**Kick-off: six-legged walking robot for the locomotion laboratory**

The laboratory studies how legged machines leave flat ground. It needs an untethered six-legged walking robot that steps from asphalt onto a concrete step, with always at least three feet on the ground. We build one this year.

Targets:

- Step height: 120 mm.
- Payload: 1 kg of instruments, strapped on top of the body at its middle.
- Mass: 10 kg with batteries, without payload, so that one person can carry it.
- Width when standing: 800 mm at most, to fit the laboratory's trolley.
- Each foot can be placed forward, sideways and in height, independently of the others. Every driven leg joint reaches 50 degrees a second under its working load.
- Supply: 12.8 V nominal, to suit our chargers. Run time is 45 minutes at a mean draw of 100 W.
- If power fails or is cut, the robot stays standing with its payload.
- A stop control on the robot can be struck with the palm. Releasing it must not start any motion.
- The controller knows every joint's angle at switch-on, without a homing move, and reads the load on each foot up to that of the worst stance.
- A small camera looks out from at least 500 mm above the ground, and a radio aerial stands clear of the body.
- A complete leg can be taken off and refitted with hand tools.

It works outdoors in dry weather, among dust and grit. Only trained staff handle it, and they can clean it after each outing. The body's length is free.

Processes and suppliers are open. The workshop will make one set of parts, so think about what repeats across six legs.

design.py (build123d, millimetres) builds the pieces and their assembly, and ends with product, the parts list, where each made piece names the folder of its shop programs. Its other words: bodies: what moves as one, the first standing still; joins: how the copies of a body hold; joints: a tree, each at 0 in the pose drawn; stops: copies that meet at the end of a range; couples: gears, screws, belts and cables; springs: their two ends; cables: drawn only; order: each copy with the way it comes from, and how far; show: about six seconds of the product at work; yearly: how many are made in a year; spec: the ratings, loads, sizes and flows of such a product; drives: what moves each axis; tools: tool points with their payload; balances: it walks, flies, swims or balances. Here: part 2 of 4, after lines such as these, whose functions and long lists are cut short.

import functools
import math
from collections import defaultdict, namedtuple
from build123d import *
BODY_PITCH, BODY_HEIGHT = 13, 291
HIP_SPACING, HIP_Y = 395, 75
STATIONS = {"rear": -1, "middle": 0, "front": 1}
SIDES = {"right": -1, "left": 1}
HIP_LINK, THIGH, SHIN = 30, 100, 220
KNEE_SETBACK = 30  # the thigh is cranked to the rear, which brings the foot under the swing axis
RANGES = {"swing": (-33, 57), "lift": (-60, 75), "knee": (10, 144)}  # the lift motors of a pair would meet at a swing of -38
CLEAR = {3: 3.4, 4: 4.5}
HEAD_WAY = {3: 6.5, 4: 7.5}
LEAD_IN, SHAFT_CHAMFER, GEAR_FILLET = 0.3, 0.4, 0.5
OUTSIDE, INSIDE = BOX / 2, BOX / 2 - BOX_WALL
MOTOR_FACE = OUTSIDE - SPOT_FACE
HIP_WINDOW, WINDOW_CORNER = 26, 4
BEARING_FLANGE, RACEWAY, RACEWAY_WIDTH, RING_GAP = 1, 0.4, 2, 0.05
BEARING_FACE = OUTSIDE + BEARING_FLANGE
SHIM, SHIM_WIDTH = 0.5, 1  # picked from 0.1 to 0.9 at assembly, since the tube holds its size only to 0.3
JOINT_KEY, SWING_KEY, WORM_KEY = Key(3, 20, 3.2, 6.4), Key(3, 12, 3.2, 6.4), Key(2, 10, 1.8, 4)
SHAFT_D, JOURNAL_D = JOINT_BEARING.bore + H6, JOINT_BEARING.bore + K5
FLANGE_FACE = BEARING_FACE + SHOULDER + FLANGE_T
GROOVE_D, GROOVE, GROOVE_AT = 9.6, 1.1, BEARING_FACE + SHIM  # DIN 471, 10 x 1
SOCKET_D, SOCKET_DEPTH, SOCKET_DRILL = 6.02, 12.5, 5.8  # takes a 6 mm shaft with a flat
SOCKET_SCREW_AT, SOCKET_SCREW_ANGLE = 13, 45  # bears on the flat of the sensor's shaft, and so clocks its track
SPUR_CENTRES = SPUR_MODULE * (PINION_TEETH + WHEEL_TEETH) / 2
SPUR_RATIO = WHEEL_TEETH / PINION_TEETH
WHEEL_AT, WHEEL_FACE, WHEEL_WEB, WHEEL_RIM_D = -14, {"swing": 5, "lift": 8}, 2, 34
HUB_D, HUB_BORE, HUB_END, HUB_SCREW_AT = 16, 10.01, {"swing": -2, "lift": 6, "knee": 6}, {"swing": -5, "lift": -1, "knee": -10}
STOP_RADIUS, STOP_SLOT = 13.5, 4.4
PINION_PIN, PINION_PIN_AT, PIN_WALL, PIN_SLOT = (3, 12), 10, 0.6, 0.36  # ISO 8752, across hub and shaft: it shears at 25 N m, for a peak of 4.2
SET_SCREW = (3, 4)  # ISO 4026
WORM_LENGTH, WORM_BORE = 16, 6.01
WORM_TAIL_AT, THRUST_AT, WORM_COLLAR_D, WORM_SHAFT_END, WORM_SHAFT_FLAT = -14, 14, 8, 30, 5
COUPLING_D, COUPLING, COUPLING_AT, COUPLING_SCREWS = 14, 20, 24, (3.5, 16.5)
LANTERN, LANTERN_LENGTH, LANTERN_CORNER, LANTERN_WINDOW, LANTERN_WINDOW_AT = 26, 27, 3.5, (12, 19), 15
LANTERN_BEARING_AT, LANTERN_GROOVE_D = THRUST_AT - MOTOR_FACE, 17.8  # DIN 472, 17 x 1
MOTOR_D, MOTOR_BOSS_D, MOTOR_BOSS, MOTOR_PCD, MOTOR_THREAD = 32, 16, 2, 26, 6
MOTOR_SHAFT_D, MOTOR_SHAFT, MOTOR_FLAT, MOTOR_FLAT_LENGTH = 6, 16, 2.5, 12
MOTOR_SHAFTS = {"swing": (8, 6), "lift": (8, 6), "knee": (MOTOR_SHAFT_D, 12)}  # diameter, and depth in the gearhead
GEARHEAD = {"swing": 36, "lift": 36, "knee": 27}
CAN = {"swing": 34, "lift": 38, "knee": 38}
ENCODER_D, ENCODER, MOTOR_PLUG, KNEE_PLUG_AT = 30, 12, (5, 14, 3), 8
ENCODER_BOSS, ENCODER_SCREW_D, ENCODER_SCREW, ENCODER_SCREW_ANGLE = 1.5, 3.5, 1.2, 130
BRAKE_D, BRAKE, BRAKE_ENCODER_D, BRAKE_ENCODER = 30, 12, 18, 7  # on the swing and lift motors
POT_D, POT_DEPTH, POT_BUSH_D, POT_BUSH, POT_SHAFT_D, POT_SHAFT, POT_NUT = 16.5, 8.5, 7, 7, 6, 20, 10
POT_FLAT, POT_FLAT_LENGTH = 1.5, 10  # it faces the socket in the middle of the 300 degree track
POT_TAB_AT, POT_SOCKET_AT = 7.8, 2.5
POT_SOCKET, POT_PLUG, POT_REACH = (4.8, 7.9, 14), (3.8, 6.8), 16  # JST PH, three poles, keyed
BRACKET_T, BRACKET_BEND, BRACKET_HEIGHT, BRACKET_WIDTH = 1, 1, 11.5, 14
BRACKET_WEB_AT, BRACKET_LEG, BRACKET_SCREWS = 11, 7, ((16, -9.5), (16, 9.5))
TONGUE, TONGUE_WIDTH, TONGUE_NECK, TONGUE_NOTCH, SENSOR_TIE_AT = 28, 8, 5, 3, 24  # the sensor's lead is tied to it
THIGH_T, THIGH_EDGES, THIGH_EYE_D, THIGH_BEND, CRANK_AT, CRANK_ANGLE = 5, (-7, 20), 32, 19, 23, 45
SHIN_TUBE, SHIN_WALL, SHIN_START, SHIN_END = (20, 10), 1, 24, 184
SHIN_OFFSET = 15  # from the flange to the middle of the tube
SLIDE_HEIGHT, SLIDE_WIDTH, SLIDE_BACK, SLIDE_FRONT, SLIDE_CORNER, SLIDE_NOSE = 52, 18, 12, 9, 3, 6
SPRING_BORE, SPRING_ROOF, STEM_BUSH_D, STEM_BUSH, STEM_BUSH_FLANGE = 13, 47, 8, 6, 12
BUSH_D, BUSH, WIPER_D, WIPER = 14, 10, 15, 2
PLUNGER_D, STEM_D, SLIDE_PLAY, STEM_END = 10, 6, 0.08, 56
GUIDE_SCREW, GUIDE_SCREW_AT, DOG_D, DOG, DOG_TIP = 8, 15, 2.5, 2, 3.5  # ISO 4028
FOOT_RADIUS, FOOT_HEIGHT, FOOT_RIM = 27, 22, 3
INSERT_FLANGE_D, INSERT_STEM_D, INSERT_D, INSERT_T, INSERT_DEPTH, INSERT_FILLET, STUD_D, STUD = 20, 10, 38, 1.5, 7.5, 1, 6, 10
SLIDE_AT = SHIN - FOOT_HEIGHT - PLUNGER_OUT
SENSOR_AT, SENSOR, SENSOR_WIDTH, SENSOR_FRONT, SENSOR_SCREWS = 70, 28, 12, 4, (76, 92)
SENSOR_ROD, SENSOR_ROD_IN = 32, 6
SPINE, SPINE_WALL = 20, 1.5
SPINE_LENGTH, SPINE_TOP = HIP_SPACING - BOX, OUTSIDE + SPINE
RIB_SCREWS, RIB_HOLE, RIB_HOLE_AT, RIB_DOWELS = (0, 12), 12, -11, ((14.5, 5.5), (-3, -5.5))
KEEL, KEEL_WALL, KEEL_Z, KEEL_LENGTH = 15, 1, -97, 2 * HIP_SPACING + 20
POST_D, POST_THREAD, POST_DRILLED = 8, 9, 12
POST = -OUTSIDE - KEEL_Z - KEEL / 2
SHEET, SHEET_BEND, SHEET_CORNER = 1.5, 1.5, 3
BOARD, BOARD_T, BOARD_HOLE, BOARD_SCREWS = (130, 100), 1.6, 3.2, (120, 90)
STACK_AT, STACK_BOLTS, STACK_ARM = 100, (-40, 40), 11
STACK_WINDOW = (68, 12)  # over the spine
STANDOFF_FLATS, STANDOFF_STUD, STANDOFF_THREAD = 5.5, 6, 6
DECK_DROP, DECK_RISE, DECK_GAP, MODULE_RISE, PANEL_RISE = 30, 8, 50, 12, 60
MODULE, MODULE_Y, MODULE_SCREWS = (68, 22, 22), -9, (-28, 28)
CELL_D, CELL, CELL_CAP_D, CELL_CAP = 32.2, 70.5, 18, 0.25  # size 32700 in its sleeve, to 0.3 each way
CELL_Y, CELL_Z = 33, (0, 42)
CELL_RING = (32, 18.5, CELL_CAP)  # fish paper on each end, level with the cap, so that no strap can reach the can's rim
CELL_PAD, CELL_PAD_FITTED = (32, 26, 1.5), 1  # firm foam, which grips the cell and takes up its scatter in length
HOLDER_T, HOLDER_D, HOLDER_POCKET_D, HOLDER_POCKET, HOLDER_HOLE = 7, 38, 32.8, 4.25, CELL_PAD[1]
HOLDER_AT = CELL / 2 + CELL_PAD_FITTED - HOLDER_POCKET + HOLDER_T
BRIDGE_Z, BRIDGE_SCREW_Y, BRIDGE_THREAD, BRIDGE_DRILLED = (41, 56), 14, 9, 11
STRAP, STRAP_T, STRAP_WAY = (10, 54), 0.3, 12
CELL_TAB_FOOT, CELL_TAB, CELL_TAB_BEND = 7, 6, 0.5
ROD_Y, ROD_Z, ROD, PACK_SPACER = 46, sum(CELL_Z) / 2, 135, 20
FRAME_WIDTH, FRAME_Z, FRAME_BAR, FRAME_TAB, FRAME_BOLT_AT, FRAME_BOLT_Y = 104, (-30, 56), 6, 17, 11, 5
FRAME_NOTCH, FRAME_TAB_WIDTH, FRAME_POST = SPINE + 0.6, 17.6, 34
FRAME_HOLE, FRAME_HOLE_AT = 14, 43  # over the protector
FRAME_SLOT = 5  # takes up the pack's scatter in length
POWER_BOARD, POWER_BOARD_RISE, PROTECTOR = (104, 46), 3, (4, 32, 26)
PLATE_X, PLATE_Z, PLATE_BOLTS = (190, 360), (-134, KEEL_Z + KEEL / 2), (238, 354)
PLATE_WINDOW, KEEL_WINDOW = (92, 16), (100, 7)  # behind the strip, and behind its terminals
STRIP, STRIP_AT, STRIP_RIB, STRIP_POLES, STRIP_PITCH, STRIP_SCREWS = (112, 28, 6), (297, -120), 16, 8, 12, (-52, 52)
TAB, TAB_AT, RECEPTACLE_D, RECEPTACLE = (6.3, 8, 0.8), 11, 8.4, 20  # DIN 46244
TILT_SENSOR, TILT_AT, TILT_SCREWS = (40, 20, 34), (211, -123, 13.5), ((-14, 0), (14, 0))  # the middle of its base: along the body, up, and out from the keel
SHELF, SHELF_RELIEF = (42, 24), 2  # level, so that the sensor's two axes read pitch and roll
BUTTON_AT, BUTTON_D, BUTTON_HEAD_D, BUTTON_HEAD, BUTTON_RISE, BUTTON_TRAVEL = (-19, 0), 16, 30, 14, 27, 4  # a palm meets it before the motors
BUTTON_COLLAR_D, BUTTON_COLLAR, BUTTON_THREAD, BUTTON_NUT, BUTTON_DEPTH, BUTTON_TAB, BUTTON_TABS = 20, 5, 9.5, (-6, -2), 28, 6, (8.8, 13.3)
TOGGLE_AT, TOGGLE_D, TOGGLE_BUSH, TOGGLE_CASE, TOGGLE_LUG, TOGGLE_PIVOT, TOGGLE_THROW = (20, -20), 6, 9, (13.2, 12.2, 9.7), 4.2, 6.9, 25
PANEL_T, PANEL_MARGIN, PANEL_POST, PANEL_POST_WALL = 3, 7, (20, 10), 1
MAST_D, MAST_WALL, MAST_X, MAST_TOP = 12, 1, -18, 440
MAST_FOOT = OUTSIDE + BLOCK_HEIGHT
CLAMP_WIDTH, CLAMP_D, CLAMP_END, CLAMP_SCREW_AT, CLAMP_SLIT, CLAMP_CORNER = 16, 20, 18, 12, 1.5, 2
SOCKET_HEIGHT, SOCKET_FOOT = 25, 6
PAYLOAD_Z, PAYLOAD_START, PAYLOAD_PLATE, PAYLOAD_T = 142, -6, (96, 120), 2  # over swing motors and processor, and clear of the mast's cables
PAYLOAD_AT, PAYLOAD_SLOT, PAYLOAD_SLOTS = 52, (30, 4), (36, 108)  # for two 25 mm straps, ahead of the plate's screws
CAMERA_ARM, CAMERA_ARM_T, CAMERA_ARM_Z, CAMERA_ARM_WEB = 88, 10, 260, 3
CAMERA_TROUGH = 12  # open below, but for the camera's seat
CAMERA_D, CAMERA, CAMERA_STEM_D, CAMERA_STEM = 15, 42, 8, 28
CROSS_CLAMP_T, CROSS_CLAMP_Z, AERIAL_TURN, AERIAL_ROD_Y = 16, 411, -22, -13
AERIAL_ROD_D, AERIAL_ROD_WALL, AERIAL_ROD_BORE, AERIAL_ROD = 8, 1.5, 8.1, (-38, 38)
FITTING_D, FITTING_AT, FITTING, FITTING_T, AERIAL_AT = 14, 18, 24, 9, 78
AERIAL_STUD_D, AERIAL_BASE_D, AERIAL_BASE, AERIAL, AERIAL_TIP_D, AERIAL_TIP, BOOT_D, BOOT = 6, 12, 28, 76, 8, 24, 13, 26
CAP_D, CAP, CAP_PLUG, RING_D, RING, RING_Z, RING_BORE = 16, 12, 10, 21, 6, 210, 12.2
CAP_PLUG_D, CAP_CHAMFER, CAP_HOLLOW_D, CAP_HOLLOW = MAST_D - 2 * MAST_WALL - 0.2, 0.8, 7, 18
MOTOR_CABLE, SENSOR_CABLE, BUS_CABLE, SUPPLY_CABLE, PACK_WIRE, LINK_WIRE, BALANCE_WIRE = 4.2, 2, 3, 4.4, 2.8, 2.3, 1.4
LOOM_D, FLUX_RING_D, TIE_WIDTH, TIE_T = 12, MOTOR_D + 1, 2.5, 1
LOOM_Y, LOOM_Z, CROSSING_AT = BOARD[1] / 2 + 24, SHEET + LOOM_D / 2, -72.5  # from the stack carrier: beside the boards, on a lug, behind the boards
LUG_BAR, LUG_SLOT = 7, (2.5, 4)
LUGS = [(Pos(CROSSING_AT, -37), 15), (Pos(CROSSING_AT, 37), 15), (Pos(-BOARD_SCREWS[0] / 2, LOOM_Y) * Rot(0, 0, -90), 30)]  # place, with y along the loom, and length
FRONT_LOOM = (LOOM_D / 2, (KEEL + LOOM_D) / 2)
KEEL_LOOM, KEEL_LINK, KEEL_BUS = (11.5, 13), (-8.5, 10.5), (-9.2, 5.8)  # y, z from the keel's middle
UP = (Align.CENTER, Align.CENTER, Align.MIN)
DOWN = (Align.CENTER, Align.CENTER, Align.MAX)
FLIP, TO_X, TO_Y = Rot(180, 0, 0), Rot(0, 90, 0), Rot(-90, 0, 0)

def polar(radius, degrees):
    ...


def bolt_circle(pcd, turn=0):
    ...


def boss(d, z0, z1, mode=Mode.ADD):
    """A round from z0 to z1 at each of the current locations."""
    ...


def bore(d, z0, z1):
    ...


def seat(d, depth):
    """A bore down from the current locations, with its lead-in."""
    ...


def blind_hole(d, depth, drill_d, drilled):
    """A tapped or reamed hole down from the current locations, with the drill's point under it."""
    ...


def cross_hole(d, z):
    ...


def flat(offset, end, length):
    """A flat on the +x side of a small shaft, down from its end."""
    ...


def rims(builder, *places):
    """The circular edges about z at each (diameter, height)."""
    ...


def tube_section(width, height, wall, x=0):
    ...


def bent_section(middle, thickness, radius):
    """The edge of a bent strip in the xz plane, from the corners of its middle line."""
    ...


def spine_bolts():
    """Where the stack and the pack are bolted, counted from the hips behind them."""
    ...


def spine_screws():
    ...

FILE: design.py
def make_spine_tube():
    with BuildPart() as tube:
        extrude(tube_section(SPINE, SPINE, SPINE_WALL, OUTSIDE), amount=SPINE_LENGTH)
        with Locations(*[(x, 0) for x in spine_screws()]):
            bore(CLEAR[4], -SPINE, 0)
        for bolts in spine_bolts():
            with Locations(*bolts):
                bore(CLEAR[3], 0, SPINE)
                bore(HEAD_WAY[3], -SPINE, 0)  # a sleeve carries the nut's load to the upper wall
    return tube.part


def make_keel():
    with BuildPart() as keel:
        extrude(tube_section(KEEL, KEEL, KEEL_WALL), amount=KEEL_LENGTH / 2, both=True)
        with GridLocations(HIP_SPACING, 0, len(STATIONS), 1):
            bore(CLEAR[4], 0, KEEL)
            bore(HEAD_WAY[4], -KEEL, 0)
        with Locations(*[Pos(x, 0, 0) * Rot(90, 0, 0) for x in PLATE_BOLTS]):
            bore(CLEAR[3], 0, KEEL)
            bore(HEAD_WAY[3], -KEEL, 0)
    return keel.part


def make_keel_post():
    with BuildPart() as post:
        boss(POST_D, 0, POST)
        chamfer(rims(post, (POST_D, 0), (POST_D, POST)), LEAD_IN)
        with Locations(Pos(0, 0, POST), FLIP):
            blind_hole(4, POST_THREAD, 3.3, POST_DRILLED)
    return post.part


def make_stack_carrier():
    with BuildPart() as carrier:
        with BuildSketch() as plan:
            Rectangle(BOARD_SCREWS[0], SPINE)
            with GridLocations(BOARD_SCREWS[0], 0, 2, 1):
                Rectangle(STACK_ARM, BOARD[1])
            for lug, reach in LUGS:
                with Locations(lug * Pos(-LUG_BAR / 2, 0)):
                    Rectangle(reach, STACK_ARM, align=(Align.MIN, Align.CENTER))
            fillet(plan.vertices(), SHEET_CORNER)
            with Locations(*[lug * Pos((LUG_BAR + LUG_SLOT[0]) / 2, 0) for lug, _ in LUGS]):
                RectangleRounded(*LUG_SLOT, 0.5, mode=Mode.SUBTRACT)  # for the looms' ties
            SlotOverall(*STACK_WINDOW, mode=Mode.SUBTRACT)
            with GridLocations(*BOARD_SCREWS, 2, 2):
                Circle(CLEAR[3] / 2, mode=Mode.SUBTRACT)
            with Locations(*[(x, 0) for x in STACK_BOLTS]):
                Circle(CLEAR[3] / 2, mode=Mode.SUBTRACT)
        extrude(amount=SHEET)
    return carrier.part


def strip_screws():
    return [(STRIP_AT[0] + x, STRIP_AT[1]) for x in STRIP_SCREWS]


def strip_plate_plan():
    """The upright part of the strip plate: x along the body, y up."""
    (rear, front), (low, high), fold = PLATE_X, PLATE_Z, TILT_AT[1] + SHEET_BEND
    with BuildSketch() as plan:
        with Locations((rear, low)):
            RectangleRounded(front - rear, high - low, SHEET_CORNER, align=Align.MIN)
            Rectangle(SHELF[0] + SHELF_RELIEF, fold - low, align=Align.MIN, mode=Mode.SUBTRACT)
        fillet(plan.vertices().group_by(Axis.Y)[0].sort_by(Axis.X)[0], SHEET_CORNER)
        with Locations((rear + SHELF[0] + SHELF_RELIEF / 2, fold)):
            SlotOverall(3 * SHELF_RELIEF, SHELF_RELIEF, rotation=90, mode=Mode.SUBTRACT)  # bend relief
        with Locations(STRIP_AT):
            RectangleRounded(*PLATE_WINDOW, SHEET_CORNER, mode=Mode.SUBTRACT)
        with Locations((sum(PLATE_BOLTS) / 2, KEEL_Z)):
            SlotOverall(*KEEL_WINDOW, mode=Mode.SUBTRACT)
        with Locations(*strip_screws(), *[(x, KEEL_Z) for x in PLATE_BOLTS]):
            Circle(CLEAR[3] / 2, mode=Mode.SUBTRACT)
    return plan.sketch


def make_strip_plate():
    edge = Pos(PLATE_X[0] + SHELF[0] / 2, TILT_AT[1]) * Rot(0, 0, 90)
    shelf = bent_section([(2 * SHEET_BEND, SHEET / 2), (-SHEET / 2, SHEET / 2), (-SHEET / 2, SHELF[1])], SHEET, SHEET_BEND)
    with BuildPart() as plate:
        extrude(strip_plate_plan(), amount=SHEET)
        extrude(edge * shelf, amount=SHELF[0] / 2, both=True)
        fillet(plate.edges().filter_by(Axis.Y).group_by(Axis.Z)[-1], SHEET_CORNER)
        with Locations(Pos(TILT_AT) * TO_Y):
            with Locations(*TILT_SCREWS):
                bore(CLEAR[3], -SHEET, 0)
    return plate.part


def make_switch_panel():
    end, width = TOGGLE_AT[0] + PANEL_MARGIN, BUTTON_COLLAR_D + PANEL_MARGIN
    with BuildPart() as panel:
        with BuildSketch() as plan:
            with Locations((end, width / 2)):
                Rectangle(end - BUTTON_AT[0] + width / 2, width, align=Align.MAX)
                Rectangle(2 * PANEL_MARGIN, width / 2 - TOGGLE_AT[1] + PANEL_MARGIN, align=Align.MAX)
            fillet(plan.vertices(), SHEET_CORNER)
            for at, d in ((BUTTON_AT, BUTTON_D + 0.2), (TOGGLE_AT, TOGGLE_D + 0.2), *[((x, 0), CLEAR[3]) for x in RIB_SCREWS]):
                with Locations(at):
                    Circle(d / 2, mode=Mode.SUBTRACT)
        extrude(amount=PANEL_T)
    return panel.part


def make_switch_post():
    with BuildPart() as post:
        extrude(tube_section(*PANEL_POST, PANEL_POST_WALL), amount=PANEL_RISE)
    return post.part


# ---------------------------------------------------------------- battery packs


def make_cell_holder():
    """Lies on its outer face: x across the body, y up."""
    rows = CELL_Z[1] - CELL_Z[0]
    with BuildPart() as holder:
        with BuildSketch() as plan:
            with Locations((-CELL_Y, ROD_Z), (CELL_Y, ROD_Z)):
                SlotCenterToCenter(rows, HOLDER_D, rotation=90)
            with Locations((0, BRIDGE_Z[0])):
                Rectangle(2 * CELL_Y, BRIDGE_Z[1] - BRIDGE_Z[0], align=(Align.CENTER, Align.MIN))
            fillet(plan.vertices().filter_by(lambda v: abs(v.X) < CELL_Y and min(abs(v.Y - z) for z in BRIDGE_Z) < 0.01), WINDOW_CORNER + 0.5)
        extrude(amount=HOLDER_T)
        with Locations((0, ROD_Z)):
            with GridLocations(2 * CELL_Y, rows, 2, 2):
                with Locations((0, 0, HOLDER_T)):
                    seat(HOLDER_POCKET_D, HOLDER_POCKET)
                bore(HOLDER_HOLE, 0, HOLDER_T)
            with GridLocations(2 * ROD_Y, 0, 2, 1):
                bore(CLEAR[3], 0, HOLDER_T)
            with Locations((-CELL_Y, 0, HOLDER_T), (CELL_Y, 0, HOLDER_T)):
                Box(STRAP_WAY, rows, HOLDER_POCKET, align=DOWN, mode=Mode.SUBTRACT)
        with Locations(*[Pos(side * BRIDGE_SCREW_Y, BRIDGE_Z[1], HOLDER_T / 2) * Rot(-90, 0, 0) for side in (-1, 1)]):
            blind_hole(3, BRIDGE_THREAD, 2.5, BRIDGE_DRILLED)
    return holder.part


def frame_plan():
    """The upright part of a pack frame: x across the body, y up."""
    low, high = FRAME_Z
    with BuildSketch() as plan:
        with Locations((0, low)):
            RectangleRounded(FRAME_WIDTH, high - low, SHEET_CORNER, align=(Align.CENTER, Align.MIN))
            Rectangle(FRAME_NOTCH, SHEET + SHEET_BEND - low, align=(Align.CENTER, Align.MIN), mode=Mode.SUBTRACT)
        with Locations((0, SHEET + SHEET_BEND)):
            with GridLocations((FRAME_NOTCH + FRAME_TAB_WIDTH) / 2, 0, 2, 1):
                SlotOverall(3 * SHEET, (FRAME_NOTCH - FRAME_TAB_WIDTH) / 2, rotation=90, mode=Mode.SUBTRACT)  # bend reliefs
        width = (FRAME_WIDTH - FRAME_POST) / 2 - FRAME_BAR
        for bottom, top in ((low + FRAME_BAR, ROD_Z - 5), (ROD_Z + 5, high - FRAME_BAR)):
            with Locations((0, (bottom + top) / 2)):
                with GridLocations(FRAME_POST + width, 0, 2, 1):
                    RectangleRounded(width, top - bottom, SHEET_CORNER, mode=Mode.SUBTRACT)
        with Locations((0, FRAME_HOLE_AT)):
            SlotOverall(FRAME_POST - 2 * FRAME_BAR, FRAME_HOLE, mode=Mode.SUBTRACT)
        with Locations((-ROD_Y, ROD_Z), (ROD_Y, ROD_Z)):
            Circle(CLEAR[3] / 2, mode=Mode.SUBTRACT)
    return plan.sketch


def make_pack_frame():
    with BuildPart() as frame:
        extrude(Plane.YZ * frame_plan(), amount=SHEET)
        corners = [(-FRAME_TAB, SHEET / 2), (SHEET / 2, SHEET / 2), (SHEET / 2, FRAME_BAR)]
        extrude(bent_section(corners, SHEET, SHEET_BEND), amount=FRAME_TAB_WIDTH / 2, both=True)
        with BuildSketch():
            with Locations((-FRAME_BOLT_AT, -FRAME_BOLT_Y), (-FRAME_BOLT_AT, FRAME_BOLT_Y)):
                SlotOverall(FRAME_SLOT, CLEAR[3])
        extrude(amount=SHEET, mode=Mode.SUBTRACT)
    return frame.part


def make_cell_pad():
    """Open toward +y, where the strap passes."""
    outside, inside, thickness = CELL_PAD
    with BuildPart() as pad:
        with BuildSketch():
            Circle(outside / 2)
            Circle(inside / 2, mode=Mode.SUBTRACT)
            Rectangle(STRAP_WAY, outside, align=(Align.CENTER, Align.MIN), mode=Mode.SUBTRACT)
        extrude(amount=thickness)
    return pad.part


def make_cell_strap():
    with BuildPart() as strap:
        with BuildSketch():
            RectangleRounded(*STRAP, SHEET_CORNER)
        extrude(amount=STRAP_T)
    return strap.part


def make_cell_tab():
    with BuildPart() as tab:
        corners = [(-CELL_TAB_FOOT, STRAP_T / 2), (0, STRAP_T / 2), (0, CELL_TAB)]
        extrude(bent_section(corners, STRAP_T, CELL_TAB_BEND), amount=STRAP[0] / 2, both=True)
    return tab.part


# ---------------------------------------------------------------- mast


def split_clamp(height, screw_height):
    """Bore, slit and screw hole of a clamp on the mast; the slit points to -x."""
    with Locations((0, 0, height)):
        seat(MAST_D, height)
    Box(CLAMP_END, CLAMP_SLIT, height, align=(Align.MAX, Align.CENTER, Align.MIN), mode=Mode.SUBTRACT)
    with Locations(Pos(-CLAMP_SCREW_AT, 0, screw_height) * Rot(-90, 0, 0)):
        bore(CLEAR[3], 0, CLAMP_WIDTH / 2)
        bore(3, -CLAMP_WIDTH / 2, 0)


def clamp_plan(reach):
    with BuildSketch() as plan:
        with Locations((-CLAMP_END, 0)):
            RectangleRounded(CLAMP_END + reach, CLAMP_WIDTH, CLAMP_CORNER, align=(Align.MIN, Align.CENTER))
    return plan.sketch


def footed_clamp(hole):
    """A clamp on the mast, with two holes in its foot."""
    with BuildPart() as socket:
        extrude(clamp_plan(CLAMP_D / 2), amount=SOCKET_HEIGHT)
        extrude(clamp_plan(RIB_SCREWS[1] - MAST_X + 5), amount=SOCKET_FOOT)
        split_clamp(SOCKET_HEIGHT, SOCKET_HEIGHT / 2)
        with Locations(*[(x - MAST_X, 0) for x in RIB_SCREWS]):
            bore(hole, 0, SOCKET_FOOT)
    return socket.part


def make_mast_socket():
    return footed_clamp(CLEAR[3])


def make_payload_clamp():
    """Sits upside down on the mast, with tapped holes for the plate's screws."""
    return footed_clamp(3)


def make_payload_plate():
    """Its x is counted from the middle hips."""
    with BuildPart() as plate:
        with BuildSketch():
            with Locations((PAYLOAD_START, 0)):
                RectangleRounded(*PAYLOAD_PLATE, SHEET_CORNER, align=(Align.MIN, Align.CENTER))
            with Locations((PAYLOAD_AT, 0)):
                with GridLocations(*PAYLOAD_SLOTS, 2, 2):
                    SlotOverall(*PAYLOAD_SLOT, mode=Mode.SUBTRACT)
            with Locations(*[(x, 0) for x in RIB_SCREWS]):
                Circle(CLEAR[3] / 2, mode=Mode.SUBTRACT)
        extrude(amount=PAYLOAD_T)
    return plate.part


def make_mast():
    with BuildPart() as mast:
        boss(MAST_D, 0, MAST_TOP - MAST_FOOT)
        bore(MAST_D - 2 * MAST_WALL, 0, MAST_TOP - MAST_FOOT)
    return mast.part


def make_camera_arm():
    with BuildPart() as arm:
        extrude(clamp_plan(CAMERA_ARM + CLAMP_WIDTH / 2), amount=CAMERA_ARM_T)
        split_clamp(CAMERA_ARM_T, CAMERA_ARM_T / 2)
        with BuildSketch(Plane.XY.offset(CAMERA_ARM_WEB)):
            with Locations(((CLAMP_WIDTH + CAMERA_ARM) / 2, 0)):
                SlotCenterToCenter(CAMERA_ARM - CLAMP_WIDTH, CAMERA_TROUGH)
        extrude(amount=CAMERA_ARM_T, mode=Mode.SUBTRACT)
        with BuildSketch():
            with Locations((CAMERA_ARM / 2, 0)):
                SlotCenterToCenter(CAMERA_ARM - 2 * CLAMP_WIDTH, CAMERA_TROUGH)
        extrude(amount=CAMERA_ARM_WEB, mode=Mode.SUBTRACT)
        with Locations((CAMERA_ARM, 0)):
            bore(CLEAR[3], 0, CAMERA_ARM_WEB)
    return arm.part


def make_cross_clamp():
    with BuildPart() as clamp:
        with BuildSketch() as plan:
            with Locations((CLAMP_D / 2, CLAMP_WIDTH / 2)):
                Rectangle(CLAMP_END + CLAMP_D / 2, CLAMP_WIDTH, align=Align.MAX)
                Rectangle(CLAMP_WIDTH - 1, (CLAMP_WIDTH + CROSS_CLAMP_T) / 2 - AERIAL_ROD_Y, align=Align.MAX)
            fillet(plan.vertices().sort_by_distance((0, -CLAMP_WIDTH / 2))[0], WINDOW_CORNER + 0.5)
            fillet([v for v in plan.vertices() if v.X < 1 - CLAMP_END or v.X > CLAMP_D / 2 - 1 or v.Y < AERIAL_ROD_Y], CLAMP_CORNER)
        extrude(amount=CROSS_CLAMP_T)
        split_clamp(CROSS_CLAMP_T, CROSS_CLAMP_T / 2)
        with Locations((0, AERIAL_ROD_Y)):
            cross_hole(AERIAL_ROD_BORE, CROSS_CLAMP_T / 2)
            bore(3, CROSS_CLAMP_T / 2, CROSS_CLAMP_T)
    return clamp.part


def make_aerial_rod():
    with BuildPart() as rod:
        boss(AERIAL_ROD_D, *AERIAL_ROD)
        bore(AERIAL_ROD_D - 2 * AERIAL_ROD_WALL, *AERIAL_ROD)
    return rod.part


def make_aerial_fitting():
    with BuildPart() as fitting:
        with BuildSketch():
            with Locations(((FITTING_AT + FITTING + AERIAL_AT) / 2, 0)):
                SlotCenterToCenter(AERIAL_AT - FITTING_AT - FITTING, AERIAL_BASE_D)
        extrude(amount=FITTING_T / 2, both=True)
        with Locations(Rot(0, 90, 0)):
            boss(FITTING_D, FITTING_AT, FITTING_AT + FITTING)
            bore(AERIAL_ROD_D + 0.2, FITTING_AT, AERIAL_ROD[1])
        with Locations((AERIAL_AT, 0)):
            bore(AERIAL_STUD_D + 0.5, -FITTING_T, FITTING_T)
    return fitting.part


def make_mast_cap():
    with BuildPart() as cap:
        boss(CAP_D, 0, CAP)
        boss(CAP_PLUG_D, -CAP_PLUG, 0)
        chamfer(rims(cap, (CAP_PLUG_D, -CAP_PLUG)), CAP_CHAMFER)
        with Locations(FLIP * Pos(0, 0, CAP_PLUG)):
            blind_hole(CAP_HOLLOW_D, CAP_HOLLOW, CAP_HOLLOW_D, CAP_HOLLOW)
    return cap.part


def make_mast_ring():
    with BuildPart() as ring:
        boss(RING_D, 0, RING)
        with Locations((0, 0, RING)):
            seat(RING_BORE, RING)
        chamfer(rims(ring, (RING_D, RING)), CAP_CHAMFER)
        with Locations(Pos(0, 0, RING / 2) * Rot(0, 90, 0)):
            bore(3, 0, RING_D)
    return ring.part


# ---------------------------------------------------------------- bought parts

SOCKET_HEADS = {3: (5.5, 2.5), 4: (7, 3)}  # ISO 4762: head diameter, key


def hexagon(flats, z0, z1, mode=Mode.ADD):
    with BuildSketch(Plane.XY.offset(z0)) as outline:
        RegularPolygon(flats / 2, 6, major_radius=False)
    extrude(outline.sketch, amount=z1 - z0, mode=mode)


def make_cap_screw(d, length):
    head, key = SOCKET_HEADS[d]
    with BuildPart() as screw:
        boss(head, 0, d)
        boss(d, -length, 0)
        chamfer(rims(screw, (head, d), (d, -length)), 0.1 * d)
        hexagon(key, 0.45 * d, d, Mode.SUBTRACT)
    return screw.part


def make_set_screw():
    d, length = SET_SCREW
    with BuildPart() as screw:
        boss(d, -length, 0)
        chamfer(rims(screw, (d, -length)), 0.12 * d)
        hexagon(d / 2, -0.39 * length, 0, Mode.SUBTRACT)
    return screw.part


def make_guide_screw():
    with BuildPart() as screw:
        boss(DOG_D, 0, DOG)
        boss(4, DOG, GUIDE_SCREW)
        chamfer(rims(screw, (4, DOG)), 0.5)
        hexagon(2, GUIDE_SCREW - 2.5, GUIDE_SCREW, Mode.SUBTRACT)
    return screw.part


def make_worm_nut():
    with BuildPart() as nut:
        hexagon(10, 0, 3)
        bore(STUD_D, 0, 3)
    return nut.part


def make_lock_nut():
    with BuildPart() as nut:
        hexagon(5.5, 0, 2.4)
        with Locations((0, 0, 2.4)):
            Cone(2.6, 2.2, 1.6, align=UP)
        bore(3, 0, 4)
    return nut.part


def make_tie_rod():
    with BuildPart() as rod:
        boss(3, -ROD, 0)
    return rod.part


def make_pin(d, length):
    with BuildPart() as pin:
        boss(d, 0, length)
        chamfer(pin.edges().filter_by(GeomType.CIRCLE), 0.1 * d)
    return pin.part


def make_spring_pin():
    d, length = PINION_PIN
    with BuildPart() as pin:
        boss(d, -length / 2, length / 2)
        chamfer(pin.edges().filter_by(GeomType.CIRCLE), PIN_WALL / 2)
        bore(d - 2 * PIN_WALL, -length / 2, length / 2)
        Box(PIN_SLOT, d, length, align=(Align.CENTER, Align.MIN, Align.CENTER), mode=Mode.SUBTRACT)
    return pin.part


def make_shim(d, thickness):
    with BuildPart() as shim:
        boss(d + 2 * SHIM_WIDTH, 0, thickness)
        bore(d + 0.05, 0, thickness)
    return shim.part


def make_key(size):
    with BuildPart() as key:
        with BuildSketch():
            SlotOverall(size.length, size.width)
        extrude(amount=size.width)
        chamfer(key.edges().filter_by(Plane.XY), 0.2)
    return key.part


def make_bore_circlip():
    outer, lug, gap = LANTERN_GROOVE_D / 2, 3.9, 4.4
    with BuildPart() as ring:
        with BuildSketch():
            Circle(outer)
            with Locations((0, -0.4)):
                Circle(outer - 1.7, mode=Mode.SUBTRACT)
            with Locations((0, -outer)):
                Rectangle(gap + 2 * lug, outer + 1)
            Circle(outer, mode=Mode.INTERSECT)
            Circle(outer - lug, mode=Mode.SUBTRACT)
            Rectangle(gap, 2 * outer, align=(Align.CENTER, Align.MAX), mode=Mode.SUBTRACT)
            with Locations(*[(side * lug, -5.5) for side in (-1, 1)]):
                Circle(0.85, mode=Mode.SUBTRACT)
        extrude(amount=1)
    return ring.part


def make_circlip():
    inner, lug, gap = GROOVE_D / 2, 3, 2.4
    with BuildPart() as ring:
        with BuildSketch():
            with Locations((0, 0.36)):
                Circle(inner + 1.44)
            with Locations((0, -inner)):
                Rectangle(gap + 2 * lug, inner + 1)
            Circle(inner + 3.3, mode=Mode.INTERSECT)
            Circle(inner, mode=Mode.SUBTRACT)
            Rectangle(gap, SHAFT_D, align=(Align.CENTER, Align.MAX), mode=Mode.SUBTRACT)
            with Locations(*[(side * (gap + lug) / 2, -6) for side in (-1, 1)]):
                Circle(0.75, mode=Mode.SUBTRACT)
        extrude(amount=1)
    return ring.part


def make_outer_ring(size):
    """The flange seats on z = 0, and the ring runs down from there."""
    with BuildPart() as ring:
        boss(size.outside, BEARING_FLANGE - size.width, 0)
        boss(size.flange, 0, BEARING_FLANGE)
        with Locations((0, 0, BEARING_FLANGE - size.width / 2)):
            for side in (-1, 1):
                bore(size.race + 2 * (RING_GAP - RACEWAY), 0, side * size.width)
                bore(size.race + 2 * RING_GAP, side * (RACEWAY_WIDTH / 2 - RING_GAP), side * size.width)
        chamfer(rims(ring, (size.outside, BEARING_FLANGE - size.width)), 0.2)
    return ring.part


def make_inner_ring(size):
    with BuildPart() as ring:
        boss(size.race - 2 * RACEWAY, BEARING_FLANGE - size.width, BEARING_FLANGE)
        with Locations((0, 0, BEARING_FLANGE - size.width / 2)):
            for side in (-1, 1):
                boss(size.race, side * RACEWAY_WIDTH / 2, side * size.width / 2)
        bore(size.bore, -size.width, BEARING_FLANGE)
        chamfer(rims(ring, (size.bore, BEARING_FLANGE), (size.bore, BEARING_FLANGE - size.width)), 0.2)
    return ring.part


def make_gearhead(joint):
    with BuildPart() as gearhead:
        boss(MOTOR_D, -GEARHEAD[joint], 0)
        chamfer(gearhead.edges().filter_by(GeomType.CIRCLE), 0.4)
        with BuildSketch(Plane.XY.offset(-MOTOR_THREAD - 1), Plane.XY.offset(3 - GEARHEAD[joint])):
            Circle(MOTOR_D / 2)
            Circle(MOTOR_D / 2 - 0.4, mode=Mode.SUBTRACT)
        extrude(amount=0.5, mode=Mode.SUBTRACT)  # joints of front cover, ring gear and motor flange
        boss(MOTOR_BOSS_D, 0, MOTOR_BOSS)
        with Locations(*bolt_circle(MOTOR_PCD)):
            bore(3, -MOTOR_THREAD, 0)
        bore(MOTOR_SHAFTS[joint][0] + 0.1, -MOTOR_SHAFTS[joint][1], MOTOR_BOSS)
    return gearhead.part


def motor_plug(joint):
    """The mouth of a motor's keyed plug, with z along its cable: at the knee's end, and at the side of the others."""
    can_end = -GEARHEAD[joint] - CAN[joint]
    if joint == "knee":
        return Pos(KNEE_PLUG_AT, 0, can_end - ENCODER - MOTOR_PLUG[2]) * FLIP
    return Pos(BRAKE_ENCODER_D / 2 + MOTOR_PLUG[2], 0, can_end - BRAKE - BRAKE_ENCODER / 2) * TO_X


def encoder_cap(joint, d, front, length):
    boss(d, front - length, front)
    chamfer(edges().group_by(Axis.Z)[0], length / 8)
    with Locations(Pos(0, 0, front - length) * FLIP):
        boss(0.3 * d, 0, ENCODER_BOSS)  # over the rotor's end
        with Locations(*[polar(d / 3, side * ENCODER_SCREW_ANGLE) for side in (-1, 1)]):
            boss(ENCODER_SCREW_D, 0, ENCODER_SCREW)
            bore(ENCODER_SCREW_D / 2, ENCODER_SCREW / 3, ENCODER_SCREW)
    with Locations(motor_plug(joint)):
        Box(*MOTOR_PLUG[:2], 3 * MOTOR_PLUG[2], align=DOWN)


def make_motor(joint):
    front, end = -GEARHEAD[joint], -GEARHEAD[joint] - CAN[joint]
    with BuildPart() as motor:
        boss(MOTOR_D - 0.4, end, front)
        boss(FLUX_RING_D, end + 5, front - 6)
        if joint == "knee":
            encoder_cap(joint, ENCODER_D, end, ENCODER)
    return motor.part


def make_brake(joint):
    front = -GEARHEAD[joint] - CAN[joint]
    with BuildPart() as brake:
        boss(BRAKE_D, front - BRAKE, front)
        chamfer(rims(brake, (BRAKE_D, front - BRAKE)), 1.5)
        encoder_cap(joint, BRAKE_ENCODER_D, front - BRAKE, BRAKE_ENCODER)
    return brake.part


def make_motor_shaft(joint):
    d, depth = MOTOR_SHAFTS[joint]
    with BuildPart() as shaft:
        boss(d, -depth, MOTOR_SHAFT)
        chamfer(rims(shaft, (d, MOTOR_SHAFT)), 0.4)
        if joint == "knee":
            flat(MOTOR_FLAT, MOTOR_SHAFT, MOTOR_FLAT_LENGTH)
        else:
            cross_hole(PINION_PIN[0], MOTOR_FACE - PINION_PIN_AT)
    return shaft.part


def make_coupling():
    with BuildPart() as coupling:
        boss(COUPLING_D, 0, COUPLING)
        chamfer(coupling.edges().filter_by(GeomType.CIRCLE), 0.4)
        bore(SOCKET_D, 0, COUPLING)
        bore(SOCKET_D + 0.6, COUPLING / 3, 2 * COUPLING / 3)
        with Locations(*[Pos(0, 0, COUPLING / 2 + 1.6 * (k - 1.5)) * Rot(0, 0, 90 * k) for k in range(4)]):
            Box(COUPLING_D, COUPLING_D, 0.6, align=(Align.MIN, Align.CENTER, Align.CENTER), mode=Mode.SUBTRACT)  # the slits that let it flex
        with Locations(*[Pos(0, 0, z) * Rot(0, 90, 0) for z in COUPLING_SCREWS]):
            bore(3, 0, COUPLING_D)
    return coupling.part

def make_angle_sensor():
    """Drawn with the lead's plug in its socket."""
    with BuildPart() as body:
        boss(POT_D, -POT_DEPTH, 0)
        chamfer(rims(body, (POT_D, -POT_DEPTH)), 0.6)
        with Locations(Pos(0, 0, -POT_SOCKET_AT) * TO_X):
            Box(*POT_SOCKET, align=UP)
            Box(*POT_PLUG, POT_REACH, align=UP)
        boss(POT_BUSH_D, 0, POT_BUSH)
        with Locations((POT_TAB_AT, 0, 0.5)):
            Box(0.9, 2.4, 2)
        bore(POT_SHAFT_D + 0.12, -1.5, POT_BUSH)
    return body.part


def make_angle_sensor_shaft():
    with BuildPart() as shaft:
        boss(POT_SHAFT_D, -1.4, POT_SHAFT)
        chamfer(rims(shaft, (POT_SHAFT_D, POT_SHAFT)), 0.5)
        flat(POT_FLAT, POT_SHAFT, POT_FLAT_LENGTH)
    return shaft.part


def make_angle_sensor_nut():
    with BuildPart() as nut:
        boss(POT_NUT + 1.6, BRACKET_T, BRACKET_T + 0.5)
        hexagon(POT_NUT, BRACKET_T + 0.5, BRACKET_T + 2.5)
        bore(POT_BUSH_D, 0, POT_BUSH)
    return nut.part


def make_slide_bush():
    with BuildPart() as bush:
        boss(BUSH_D, 0, BUSH)
        bore(PLUNGER_D, 0, BUSH)
        chamfer(rims(bush, (BUSH_D, BUSH), (PLUNGER_D, BUSH)), LEAD_IN)
    return bush.part


def make_stem_bush():
    with BuildPart() as bush:
        boss(STEM_BUSH_D, 1 - STEM_BUSH, 0)
        boss(STEM_BUSH_FLANGE, 0, 1)
        bore(STEM_D, -STEM_BUSH, 1)
        chamfer(rims(bush, (STEM_BUSH_D, 1 - STEM_BUSH)), LEAD_IN)
    return bush.part


def make_foot_sensor():
    with BuildPart() as sensor:
        with Locations((-SLIDE_BACK, 0, SENSOR_AT)):
            Box(SLIDE_BACK + SENSOR_FRONT, SENSOR_WIDTH, SENSOR, align=(Align.MIN, Align.CENTER, Align.MIN))
        chamfer(sensor.edges().filter_by(Axis.Z).group_by(Axis.X)[-1], 2.5)
        bore(3.1, SENSOR_AT, SENSOR_AT + SENSOR - 2)
        with Locations(*[Pos(-SLIDE_BACK, 0, z) * Rot(0, 90, 0) for z in SENSOR_SCREWS]):
            bore(3, 0, STANDOFF_THREAD)
    return sensor.part


def make_foot_sensor_rod():
    with BuildPart() as rod:
        boss(3, STEM_END - SENSOR_ROD_IN, STEM_END - SENSOR_ROD_IN + SENSOR_ROD)
    return rod.part


def make_standoff(length, stud=True):
    with BuildPart() as standoff:
        hexagon(STANDOFF_FLATS, 0, length)
        bore(3, length - STANDOFF_THREAD, length)
        if stud:
            boss(3, -STANDOFF_STUD, 0)
        else:
            bore(3, 0, STANDOFF_THREAD)
    return standoff.part


def make_spacer(length):
    with BuildPart() as spacer:
        boss(6, 0, length)
        bore(3.2, 0, length)
    return spacer.part


def make_cell():
    with BuildPart() as cell:
        boss(CELL_D, CELL_CAP - CELL / 2, CELL / 2 - CELL_CAP)
        chamfer(cell.edges().filter_by(GeomType.CIRCLE), 0.8)
        boss(CELL_CAP_D, -CELL / 2, CELL / 2)
    return cell.part


def make_cell_ring():
    outside, inside, thickness = CELL_RING
    with BuildPart() as ring:
        boss(outside, 0, thickness)
        bore(inside, 0, thickness)
    return ring.part


def make_cell_protector():
    with BuildPart() as module:
        Box(*PROTECTOR, align=(Align.MAX, Align.CENTER, Align.CENTER))
    return module.part


def make_processor_module():
    with BuildPart() as module:
        Box(*MODULE, align=UP)
        chamfer(module.edges().filter_by(Axis.Y), 1.5)
        with Locations(Pos(MODULE[0] / 2 - 12, -MODULE[1] / 2, MODULE[2] / 2) * Rot(90, 0, 0)):
            boss(9, 0, 3)  # sounder
        with Locations(*[(x, 0) for x in MODULE_SCREWS]):
            bore(3, 0, STANDOFF_STUD + 1)
    return module.part


def make_processor_bezel():
    with BuildPart() as bezel:
        with Locations(Pos(0, -MODULE[1] / 2, MODULE[2] / 2) * Rot(90, 0, 0)):
            Box(MODULE[0] - 6, MODULE[2] - 5, 1.5, align=UP)
            with Locations((-9, 0)):
                Box(MODULE[0] / 2 + 3, MODULE[2] / 2 - 2, 1.5, align=UP, mode=Mode.SUBTRACT)  # display
            with Locations((MODULE[0] / 2 - 12, 0)):
                bore(10, 0, 1.5)
    return bezel.part


def make_terminal_strip():
    with BuildPart() as strip:
        Box(*STRIP, align=UP)
        with GridLocations(STRIP_PITCH, 0, STRIP_POLES + 1, 1):
            Box(STRIP_PITCH - RECEPTACLE_D - 0.6, STRIP[1], STRIP_RIB, align=UP)
        Box(STRIP_POLES * STRIP_PITCH, TAB[1], STRIP_RIB - 3, align=UP)
        with GridLocations(2 * STRIP_PITCH, 0, STRIP_POLES // 2, 1):
            Box(STRIP_PITCH + TAB[0], TAB[0], STRIP_RIB + TAB[2], align=UP)  # insulated jumpers, each over two poles
        with Locations((0, TAB[1], TAB_AT)):
            with GridLocations(STRIP_PITCH, 0, STRIP_POLES, 1):
                Box(*TAB)
        with Locations(*[(x, 0) for x in STRIP_SCREWS]):
            bore(3, 0, STRIP[2])
    return strip.part


def make_receptacle():
    with BuildPart() as sleeve:
        boss(RECEPTACLE_D, 0, RECEPTACLE)
        chamfer(rims(sleeve, (RECEPTACLE_D, RECEPTACLE)), 1.5)
        Box(TAB[0], TAB[2] - 0.04, TAB[1], align=UP, mode=Mode.SUBTRACT)
    return sleeve.part


def make_tilt_sensor():
    with BuildPart() as case:
        Box(*TILT_SENSOR, align=UP)
        fillet(case.edges().filter_by(Axis.Z), SHEET_CORNER)
        chamfer(case.edges().group_by(Axis.Z)[-1], 1)
        with Locations(*TILT_SCREWS):
            bore(3, 0, STANDOFF_THREAD)
    return case.part


def make_stop_button():
    with BuildPart() as body:
        boss(BUTTON_COLLAR_D, 0, BUTTON_COLLAR)
        fillet(rims(body, (BUTTON_COLLAR_D, BUTTON_COLLAR)), 1.2)
        boss(BUTTON_D, -BUTTON_THREAD, 0)
        bore(BUTTON_D - 2.7, 0, BUTTON_COLLAR)
    return body.part


def make_stop_button_head():
    with BuildPart() as head:
        boss(BUTTON_HEAD_D, BUTTON_RISE - BUTTON_HEAD, BUTTON_RISE)
        fillet(rims(head, (BUTTON_HEAD_D, BUTTON_RISE)), BUTTON_HEAD / 2)
        fillet(rims(head, (BUTTON_HEAD_D, BUTTON_RISE - BUTTON_HEAD)), 1.5)
        boss(BUTTON_D - 3, BUTTON_TRAVEL, BUTTON_RISE - BUTTON_HEAD)
    return head.part


def make_stop_button_nut():
    with BuildPart() as nut:
        boss(BUTTON_COLLAR_D, *BUTTON_NUT)
        with PolarLocations(BUTTON_COLLAR_D / 2, 12):
            bore(2, *BUTTON_NUT)
        bore(BUTTON_D, *BUTTON_NUT)
    return nut.part


def make_stop_button_contacts():
    with BuildPart() as block:
        with BuildSketch(Plane.XY.offset(-BUTTON_DEPTH)):
            RectangleRounded(BUTTON_COLLAR_D, BUTTON_COLLAR_D, 2)
        extrude(amount=BUTTON_DEPTH - BUTTON_THREAD)
        with Locations((0, 0, -BUTTON_DEPTH)):
            with GridLocations(*BUTTON_TABS, 2, 2):
                Box(2.8, 0.5, BUTTON_TAB, align=DOWN)
    return block.part


def make_panel_nut(d):
    with BuildPart() as nut:
        hexagon(d + 2, 0, 2)
        bore(d, 0, 2)
    return nut.part


def make_main_switch():
    with BuildPart() as switch:
        Box(*TOGGLE_CASE, align=DOWN)
        boss(TOGGLE_D, 0, TOGGLE_BUSH)
        bore(4.4, TOGGLE_PIVOT - 2.4, TOGGLE_BUSH)
        with Locations((0, 0, -TOGGLE_CASE[2])):
            with GridLocations(4.7, 4.8, 3, 2):
                Box(0.8, 2, TOGGLE_LUG, align=DOWN)
    return switch.part


def make_main_switch_lever():
    with BuildPart() as lever:
        with Locations(Pos(0, 0, TOGGLE_PIVOT) * Rot(0, -TOGGLE_THROW / 2, 0)):
            Sphere(2.15)
            Cone(1, 1.5, 12.5, align=UP)
    return lever.part


def make_camera():
    with BuildPart() as camera:
        boss(CAMERA_STEM_D, 0, CAMERA_STEM + CAMERA_ARM_T - CAMERA_ARM_WEB)
        with Locations((0, 0, CAMERA_STEM + CAMERA_ARM_T - CAMERA_ARM_WEB)):
            boss(CAMERA_D, 0, CAMERA)
            boss(CAMERA_D - 3, -8, 0)
        fillet(camera.edges().group_by(Axis.Z)[-1], 4)
        bore(3, 0, STANDOFF_THREAD)
    return camera.part


def make_camera_hood():
    with BuildPart() as hood:
        with Locations((0, 0, CAMERA_STEM + CAMERA_ARM_T - CAMERA_ARM_WEB)):
            boss(CAMERA_D + 2, CAMERA / 3, CAMERA - 10)
            bore(CAMERA_D, 0, CAMERA)
            with Locations(Pos(0, 0, CAMERA / 2 + 2) * Rot(0, 90, 0)):
                bore(8, 0, CAMERA_D)  # lens
    return hood.part


def make_aerial():
    with BuildPart() as aerial:
        hexagon(AERIAL_BASE_D, 0, 4)
        boss(AERIAL_BASE_D - 1, 0, AERIAL_BASE)
        boss(AERIAL_STUD_D, -FITTING_T - 8, 0)
        boss(4, 0, AERIAL - AERIAL_TIP / 2)
    return aerial.part


def make_aerial_tip():
    with BuildPart() as tip:
        boss(AERIAL_TIP_D, AERIAL - AERIAL_TIP, AERIAL)
        fillet(tip.edges().filter_by(GeomType.CIRCLE), 1.9)
        bore(4 - 0.04, 0, AERIAL - AERIAL_TIP / 2)
    return tip.part


def make_aerial_nut():
    with BuildPart() as nut:
        boss(BOOT_D, 0, BOOT)
        chamfer(rims(nut, (BOOT_D, BOOT)), 2)
        bore(AERIAL_STUD_D, 0, 10)
    return nut.part


def make_cable_tie(rounds):
    """Drawn tight about the rounds (x, y, diameter), which are listed anticlockwise."""
    with BuildPart() as tie:
        with BuildSketch():
            for grown, mode in ((TIE_T, Mode.ADD), (0, Mode.SUBTRACT)):
                ends = []
                for (x, y, d), (x1, y1, d1) in zip(rounds, rounds[1:] + rounds[:1]):
                    normal = math.degrees(math.atan2(y1 - y, x1 - x) - math.acos((d - d1) / 2 / math.hypot(x1 - x, y1 - y)))
                    ends += [Vector(x, y) + polar(d / 2 + grown, normal), Vector(x1, y1) + polar(d1 / 2 + grown, normal)]
                    with Locations((x, y)):
                        Circle(d / 2 + grown, mode=mode)
                Polygon(*ends, align=None, mode=mode)
                if grown:
                    with Locations((ends[-1] + ends[-2]) / 2 + polar(TIE_T, normal)):
                        Rectangle(3.5, 4.5, rotation=normal)  # head
        extrude(amount=TIE_WIDTH / 2, both=True)
    return tie.part


def make_motor_tie(loom):
    return make_cable_tie([(0, 0, FLUX_RING_D), ((FLUX_RING_D + loom) / 2, 0, loom)])


def make_shin_tie():
    x, y = (size / 2 for size in SHIN_TUBE)
    return make_cable_tie([(x, y, 0.1), (0, y + SENSOR_CABLE / 2, SENSOR_CABLE), (-x, y, 0.1), (-x, -y, 0.1), (x, -y, 0.1)])


def make_thigh_tie():
    (top, bottom), y = THIGH_EDGES, THIGH_T / 2
    return make_cable_tie([(bottom, y, 0.1), (top, y, 0.1), (top - SENSOR_CABLE / 2, 0, SENSOR_CABLE), (top, -y, 0.1), (bottom, -y, 0.1)])


def make_sensor_tie():
    x = TONGUE_NECK / 2
    return make_cable_tie([(x, -BRACKET_T, 0.1), (x, 0, 0.1), (0, SENSOR_CABLE / 2, SENSOR_CABLE), (-x, 0, 0.1), (-x, -BRACKET_T, 0.1)])


def make_keel_tie():
    half = KEEL / 2
    return make_cable_tie([(half, -half, 0.1), (*KEEL_LOOM, LOOM_D), (*KEEL_LINK, LOOM_D / 2), (-half, -half, 0.1)])


def make_front_tie():
    half, (y, z) = KEEL / 2, FRONT_LOOM
    return make_cable_tie([(half, -half, 0.1), (y, z, LOOM_D), (-y, z, LOOM_D), (-half, -half, 0.1)])


def make_stack_tie():
    return make_cable_tie([(LUG_BAR / 2, 0, 0.1), (0, LOOM_Z, LOOM_D), (-LUG_BAR / 2, 0, 0.1)])


# ---------------------------------------------------------------- boards


def leg_board_holes():
    corners = [(x * BOARD_SCREWS[0] / 2, y * BOARD_SCREWS[1] / 2) for x in (-1, 1) for y in (-1, 1)]
    return corners, [(x, MODULE_Y) for x in MODULE_SCREWS]


def power_board_holes():
    return [(x * (HOLDER_AT - HOLDER_T / 2), y * BRIDGE_SCREW_Y) for x in (-1, 1) for y in (-1, 1)]


def bare_board(size, holes):
    with BuildPart() as board:
        Box(*size, BOARD_T, align=UP)
        with Locations(*holes):
            bore(BOARD_HOLE, 0, BOARD_T)
    return board.part


def make_leg_board():
    corners, module = leg_board_holes()
    return bare_board(BOARD, corners + module)


def make_power_board():
    return bare_board(POWER_BOARD, power_board_holes())


# ---------------------------------------------------------------- places, joins and order of assembly

BODY = Pos(0, 0, BODY_HEIGHT) * Rot(0, -BODY_PITCH, 0)
FOOT_OFFSET = FLANGE_FACE + SHIN_OFFSET - SHIN_TUBE[1] / 2 - SLIDE_BACK
X, Y, Z = (1, 0, 0), (0, 1, 0), (0, 0, 1)
BACK, BELOW = (-1, 0, 0), (0, 0, -1)

places, place_of, bodies, motor_plugs, sensor_places = defaultdict(list), {}, defaultdict(list, body=[]), {}, {}
joins, joints, couples, drives, stops, springs = [], [], [], [], [], []


def point(frame, *at):
    return [round(v, 4) for v in (frame * Pos(*at)).position]


def direction(frame, way=Z):
    return [round(v, 7) for v in (frame * Pos(*way)).position - frame.position]


def copy(piece, place, body="body"):
    places[piece].append(place)
    name = f"{piece}-{len(places[piece])}"
    place_of[name] = place
    bodies[body].append(name)
    return name


def put(names, way=Z, travel=30, frame=None):
    """A step of the order; the way is in the first copy's own axes unless a frame is given."""
    names = [names] if isinstance(names, str) else list(names)
    return [{"put": names, "from": direction(frame or place_of[names[0]], way), "travel": travel}]


def group(name, steps, frame, way=Z, travel=60):
    return [{"group": name, "steps": steps}, *put("@" + name, way, travel, frame)]


def screws(size, frame, spots=((0, 0),), body="body", travel=45, lock="thread lock"):
    return put([copy(f"Screw {size}, {lock}", frame * Pos(*spot), body) for spot in spots], Z, travel)


def set_screw(tip, body="body"):
    """Its point bears on the origin of tip, and its socket looks along z."""
    return copy("Set screw M3x4, thread lock", tip * Pos(0, 0, SET_SCREW[1]), body)


def bolts(size, frame, spots, grip, sleeve):
    """Screws down through grip and a tube's near wall, each with a sleeve across the tube and a lock nut."""
    sleeves = [copy(f"Spacer {sleeve}", frame * Pos(*spot, -grip) * FLIP) for spot in spots]
    nuts = [copy("Lock nut M3", place_of[name] * Pos(0, 0, sleeve)) for name in sleeves]
    return put([copy(f"Bolt {size}", frame * Pos(*spot)) for spot in spots], Z, 95) + put(sleeves) + put(nuts, Z, 12)


def dowels(frame, spots, pressed_into):
    pins = [copy("Dowel pin", frame * Pos(*spot), next(body for body, names in bodies.items() if pressed_into in names)) for spot in spots]
    joins.extend([pin, pressed_into, "press"] for pin in pins)
    return put(pins, Z, 15)


def leg_frames(station, side, swing, lift, bend):
    """Along a leg, the frame of each fork and of the link that turns in it."""
    s, frames = SIDES[side], {}
    frames["carrier"] = BODY * Pos(STATIONS[station] * HIP_SPACING, s * HIP_Y) * Rot(0, 0, s * 90)
    frames["swing"] = frames["carrier"] * Rot(0, 0, -s * swing)
    frames["hip"] = frames["swing"] * Pos(HIP_LINK, 0, -FLANGE_FACE - OUTSIDE) * Rot(-s * 90, 0, 0)
    frames["thigh"] = frames["hip"] * Rot(0, 0, -s * lift)
    frames["knee"] = frames["thigh"] * Pos(THIGH, 0, KNEE_SETBACK) * Rot(0, 0, -s * 90)
    frames["shin"] = frames["knee"] * Rot(0, 0, s * (bend + 90))
    frames["slide"] = frames["shin"] * Pos(SLIDE_AT, 0, -FOOT_OFFSET) * Rot(0, -90, 0)
    return frames


def sole_height(leg, swing, lift, bend):
    return point(leg_frames(*leg, swing, lift, bend)["shin"], SHIN - FOOT_RADIUS, 0, -FOOT_OFFSET)[2] - FOOT_RADIUS


def settle(leg, swing, lift, bend, sole):
    """The leg's angles, with the lift trimmed so that the sole stands at its height."""
    for _ in range(6):
        height = sole_height(leg, swing, lift, bend)
        lift += (sole - height) / (sole_height(leg, swing, lift + 1, bend) - height)
    return swing, round(lift, 3), bend


def bearing(kind, place, housing, body, shaft_body):
    outer, inner = copy(f"{kind} bearing outer ring", place, body), copy(f"{kind} bearing inner ring", place, shaft_body)
    joins.append([outer, housing, "press"])
    return [outer, inner]


def gear_motor(leg, joint, place, turn, body, rotor, plug_turn=0):
    """It stands on place with its shaft pointing down."""
    name, case = joint.capitalize(), place * Rot(0, 0, plug_turn) * FLIP
    motor_plugs[leg, joint] = case * motor_plug(joint), body
    unit = [copy(f"{name} gearhead", case, body), copy(f"{name} motor", case, body), copy(f"{name} motor shaft", place * Rot(0, 0, turn) * FLIP, rotor)]
    return unit if joint == "knee" else unit + [copy(f"{name} brake", case, body)]


def joint_output(leg, joint, unit, turn, housing, body, link, wheel):
    """The output of the fork at unit. Gives the wheel's copy, and the steps that make the fork ready, make the shaft ready, and lock the one in the other."""
    turned, sensor = unit * Rot(0, 0, turn), Pos(0, 0, OUTSIDE + BRACKET_HEIGHT) * FLIP
    kind, hub_middle = "Swing" if joint == "swing" else "Joint", (WHEEL_AT + HUB_END[joint]) / 2
    shaft, key, wheel = copy("Joint shaft", turned, link), copy(f"{kind} key", turned * Pos(JOINT_KEY.floor, 0, hub_middle) * TO_X, link), copy(wheel, turned, link)
    far, near = (bearing("Joint", face * Pos(0, 0, OUTSIDE), housing, body, link) for face in (unit, unit * FLIP))
    shim, clip = copy("Joint shim", turned * Pos(0, 0, BEARING_FACE), link), copy("Circlip", turned * Pos(0, 0, GROOVE_AT), link)
    bracket, socket = copy("Sensor bracket", unit * Pos(0, 0, OUTSIDE), body), turned * Rot(0, 0, SOCKET_SCREW_ANGLE)
    case, spindle = copy("Angle sensor", unit * sensor, body), copy("Angle sensor shaft", socket * sensor, link)
    spacer, sleeve = copy("Wheel spacer", turned * Pos(0, 0, WHEEL_AT) * FLIP, link), copy(f"{kind} sleeve", socket * Pos(0, 0, HUB_END[joint]), link)
    joins.extend([[near[1], shaft, "press"], [clip, shaft, "snap"]])
    sensor_places[leg, joint] = unit * Pos(0, 0, OUTSIDE + BRACKET_HEIGHT), body
    sensing = put(bracket) + put([case, spindle], BELOW, 25) + put(copy("Angle sensor nut", unit * sensor, body), Z, 25)
    lock = put(shim, Z, 10) + put(clip, Z, 10) + put(set_screw(turned * Pos(0, SHAFT_D / 2, HUB_SCREW_AT[joint]) * TO_Y, link), Z, 20)
    lock += group(f"{leg} {joint} sensor", sensing, unit, Z, 15) + screws("M3x5", unit * Pos(0, 0, OUTSIDE + BRACKET_T), BRACKET_SCREWS, body, 25)
    lock += put(set_screw(socket * Pos(POT_FLAT, 0, SOCKET_SCREW_AT) * TO_X, link), Z, 25)
    return wheel, put(far, Z, 10) + put(wheel, X, 45, unit) + put(sleeve, X, 45, unit), put(shaft) + put(near, BELOW, 50) + put(spacer, BELOW, 45) + put(key, Z, 5), lock


def driven(leg, joint, body, link, unit, sense, angle, rotor, motor, ratio, gears):
    """Lists a joint that stands at angle, with its motor's shaft, their gearing and the drive."""
    name, (rated, peak) = f"{leg} {joint}", TORQUES[joint]
    joints.append({"name": name, "type": "hinge", "on": body, "moves": link, "at": point(unit, 0, 0, 0), "axis": direction(unit, (0, 0, sense)),
                   "range": [round(end - angle, 3) for end in RANGES[joint]]})
    joints.append({"name": rotor, "type": "hinge", "on": body, "moves": rotor, "at": point(place_of[motor[0]], 0, 0, 0), "axis": direction(place_of[motor[0]])})
    couples.append({"follows": rotor, "drive": name, "ratio": sense * ratio, "between": gears})
    drives.append({"joint": name, "by": [motor[0], motor[2]], "rated": rated, "peak": peak, "speed": JOINT_SPEED, "brake": joint != "knee"})


def spur_drive(leg, joint, unit, s, angle, housing, body, link, plug_turn):
    """Gives the steps for fork, shaft and locking, as joint_output does, with motor, pinion and stop pin in the fork."""
    rotor, turn = f"{leg} {joint} pinion", -s * (angle - sum(RANGES[joint]) / 2)
    pinion_turn = -SPUR_RATIO * turn
    axis = unit * Pos(-SPUR_CENTRES, 0)
    motor = gear_motor(leg, joint, axis * Pos(0, 0, MOTOR_FACE), pinion_turn, body, rotor, plug_turn)
    pinion, bush = copy("Pinion", axis * Rot(0, 0, pinion_turn), rotor), copy("Pinion bush", axis * FLIP * Pos(0, 0, OUTSIDE), body)
    pin = copy("Spring pin", place_of[pinion] * Pos(0, 0, PINION_PIN_AT) * TO_X, rotor)
    stop = copy("Stop pin", unit * Pos(STOP_RADIUS, 0, -OUTSIDE), body)
    joins.extend([[stop, housing, "press"], [bush, housing, "press"], [pinion, motor[2], "glue"], [pin, pinion, "press"], [pin, motor[2], "press"]])
    steps = put(bush, Z, 10) + group(f"{leg} {joint} motor", put(motor) + put(pinion, BELOW, 20) + put(pin, Z, 15), unit, Z, 45)
    steps += screws("M3x8", axis * Pos(0, 0, INSIDE) * FLIP, bolt_circle(MOTOR_PCD), body, 50)
    wheel, ready, shaft, lock = joint_output(leg, joint, unit, turn, housing, body, link, f"{joint.capitalize()} wheel")
    driven(leg, joint, body, link, unit, -s, angle, rotor, motor, SPUR_RATIO, [pinion, wheel])
    return steps + ready + put(stop, Z, 45), shaft, lock


def worm_cartridge(leg, axis, turn, body, rotor):
    """Lantern, thrust bearing, worm and motor as one unit. Gives the steps, the worm's copy and the motor's."""
    turned = axis * Rot(0, 0, turn)
    lantern = copy("Motor lantern", axis * Pos(0, 0, MOTOR_FACE), body)
    thrust = bearing("Thrust", axis * Pos(0, 0, THRUST_AT + BEARING_FLANGE) * FLIP, lantern, body, rotor)
    clip = copy("Bore circlip", axis * Pos(0, 0, THRUST_AT) * FLIP, body)
    shaft, key, worm = copy("Worm shaft", turned, rotor), copy("Worm key", turned * Pos(WORM_KEY.floor, 0) * TO_X, rotor), copy("Worm", turned, rotor)
    spacer, nut = copy("Worm spacer", turned * Pos(0, 0, WORM_LENGTH / 2), rotor), copy("Thin nut M6, thread lock", turned * FLIP * Pos(0, 0, WORM_LENGTH / 2), rotor)
    coupling = copy("Coupling", turned * Pos(0, 0, COUPLING_AT), rotor)
    grubs = [set_screw(place_of[coupling] * Pos(MOTOR_FLAT, 0, z) * TO_X, rotor) for z in COUPLING_SCREWS]
    motor = gear_motor(leg, "knee", axis * Pos(0, 0, MOTOR_FACE + LANTERN_LENGTH), turn, body, rotor)
    joins.extend([[thrust[1], shaft, "press"], [clip, lantern, "snap"]])
    steps = put(lantern) + put(thrust, Z, 15) + put(clip, Z, 10) + put(shaft, Z, 70) + put(spacer, BELOW, 40) + put(key, Z, 5) + put(worm, BELOW) + put(nut, Z, 15)
    return steps + put(coupling) + put(motor, BELOW, 20) + put(grubs, Z, 15), worm, motor
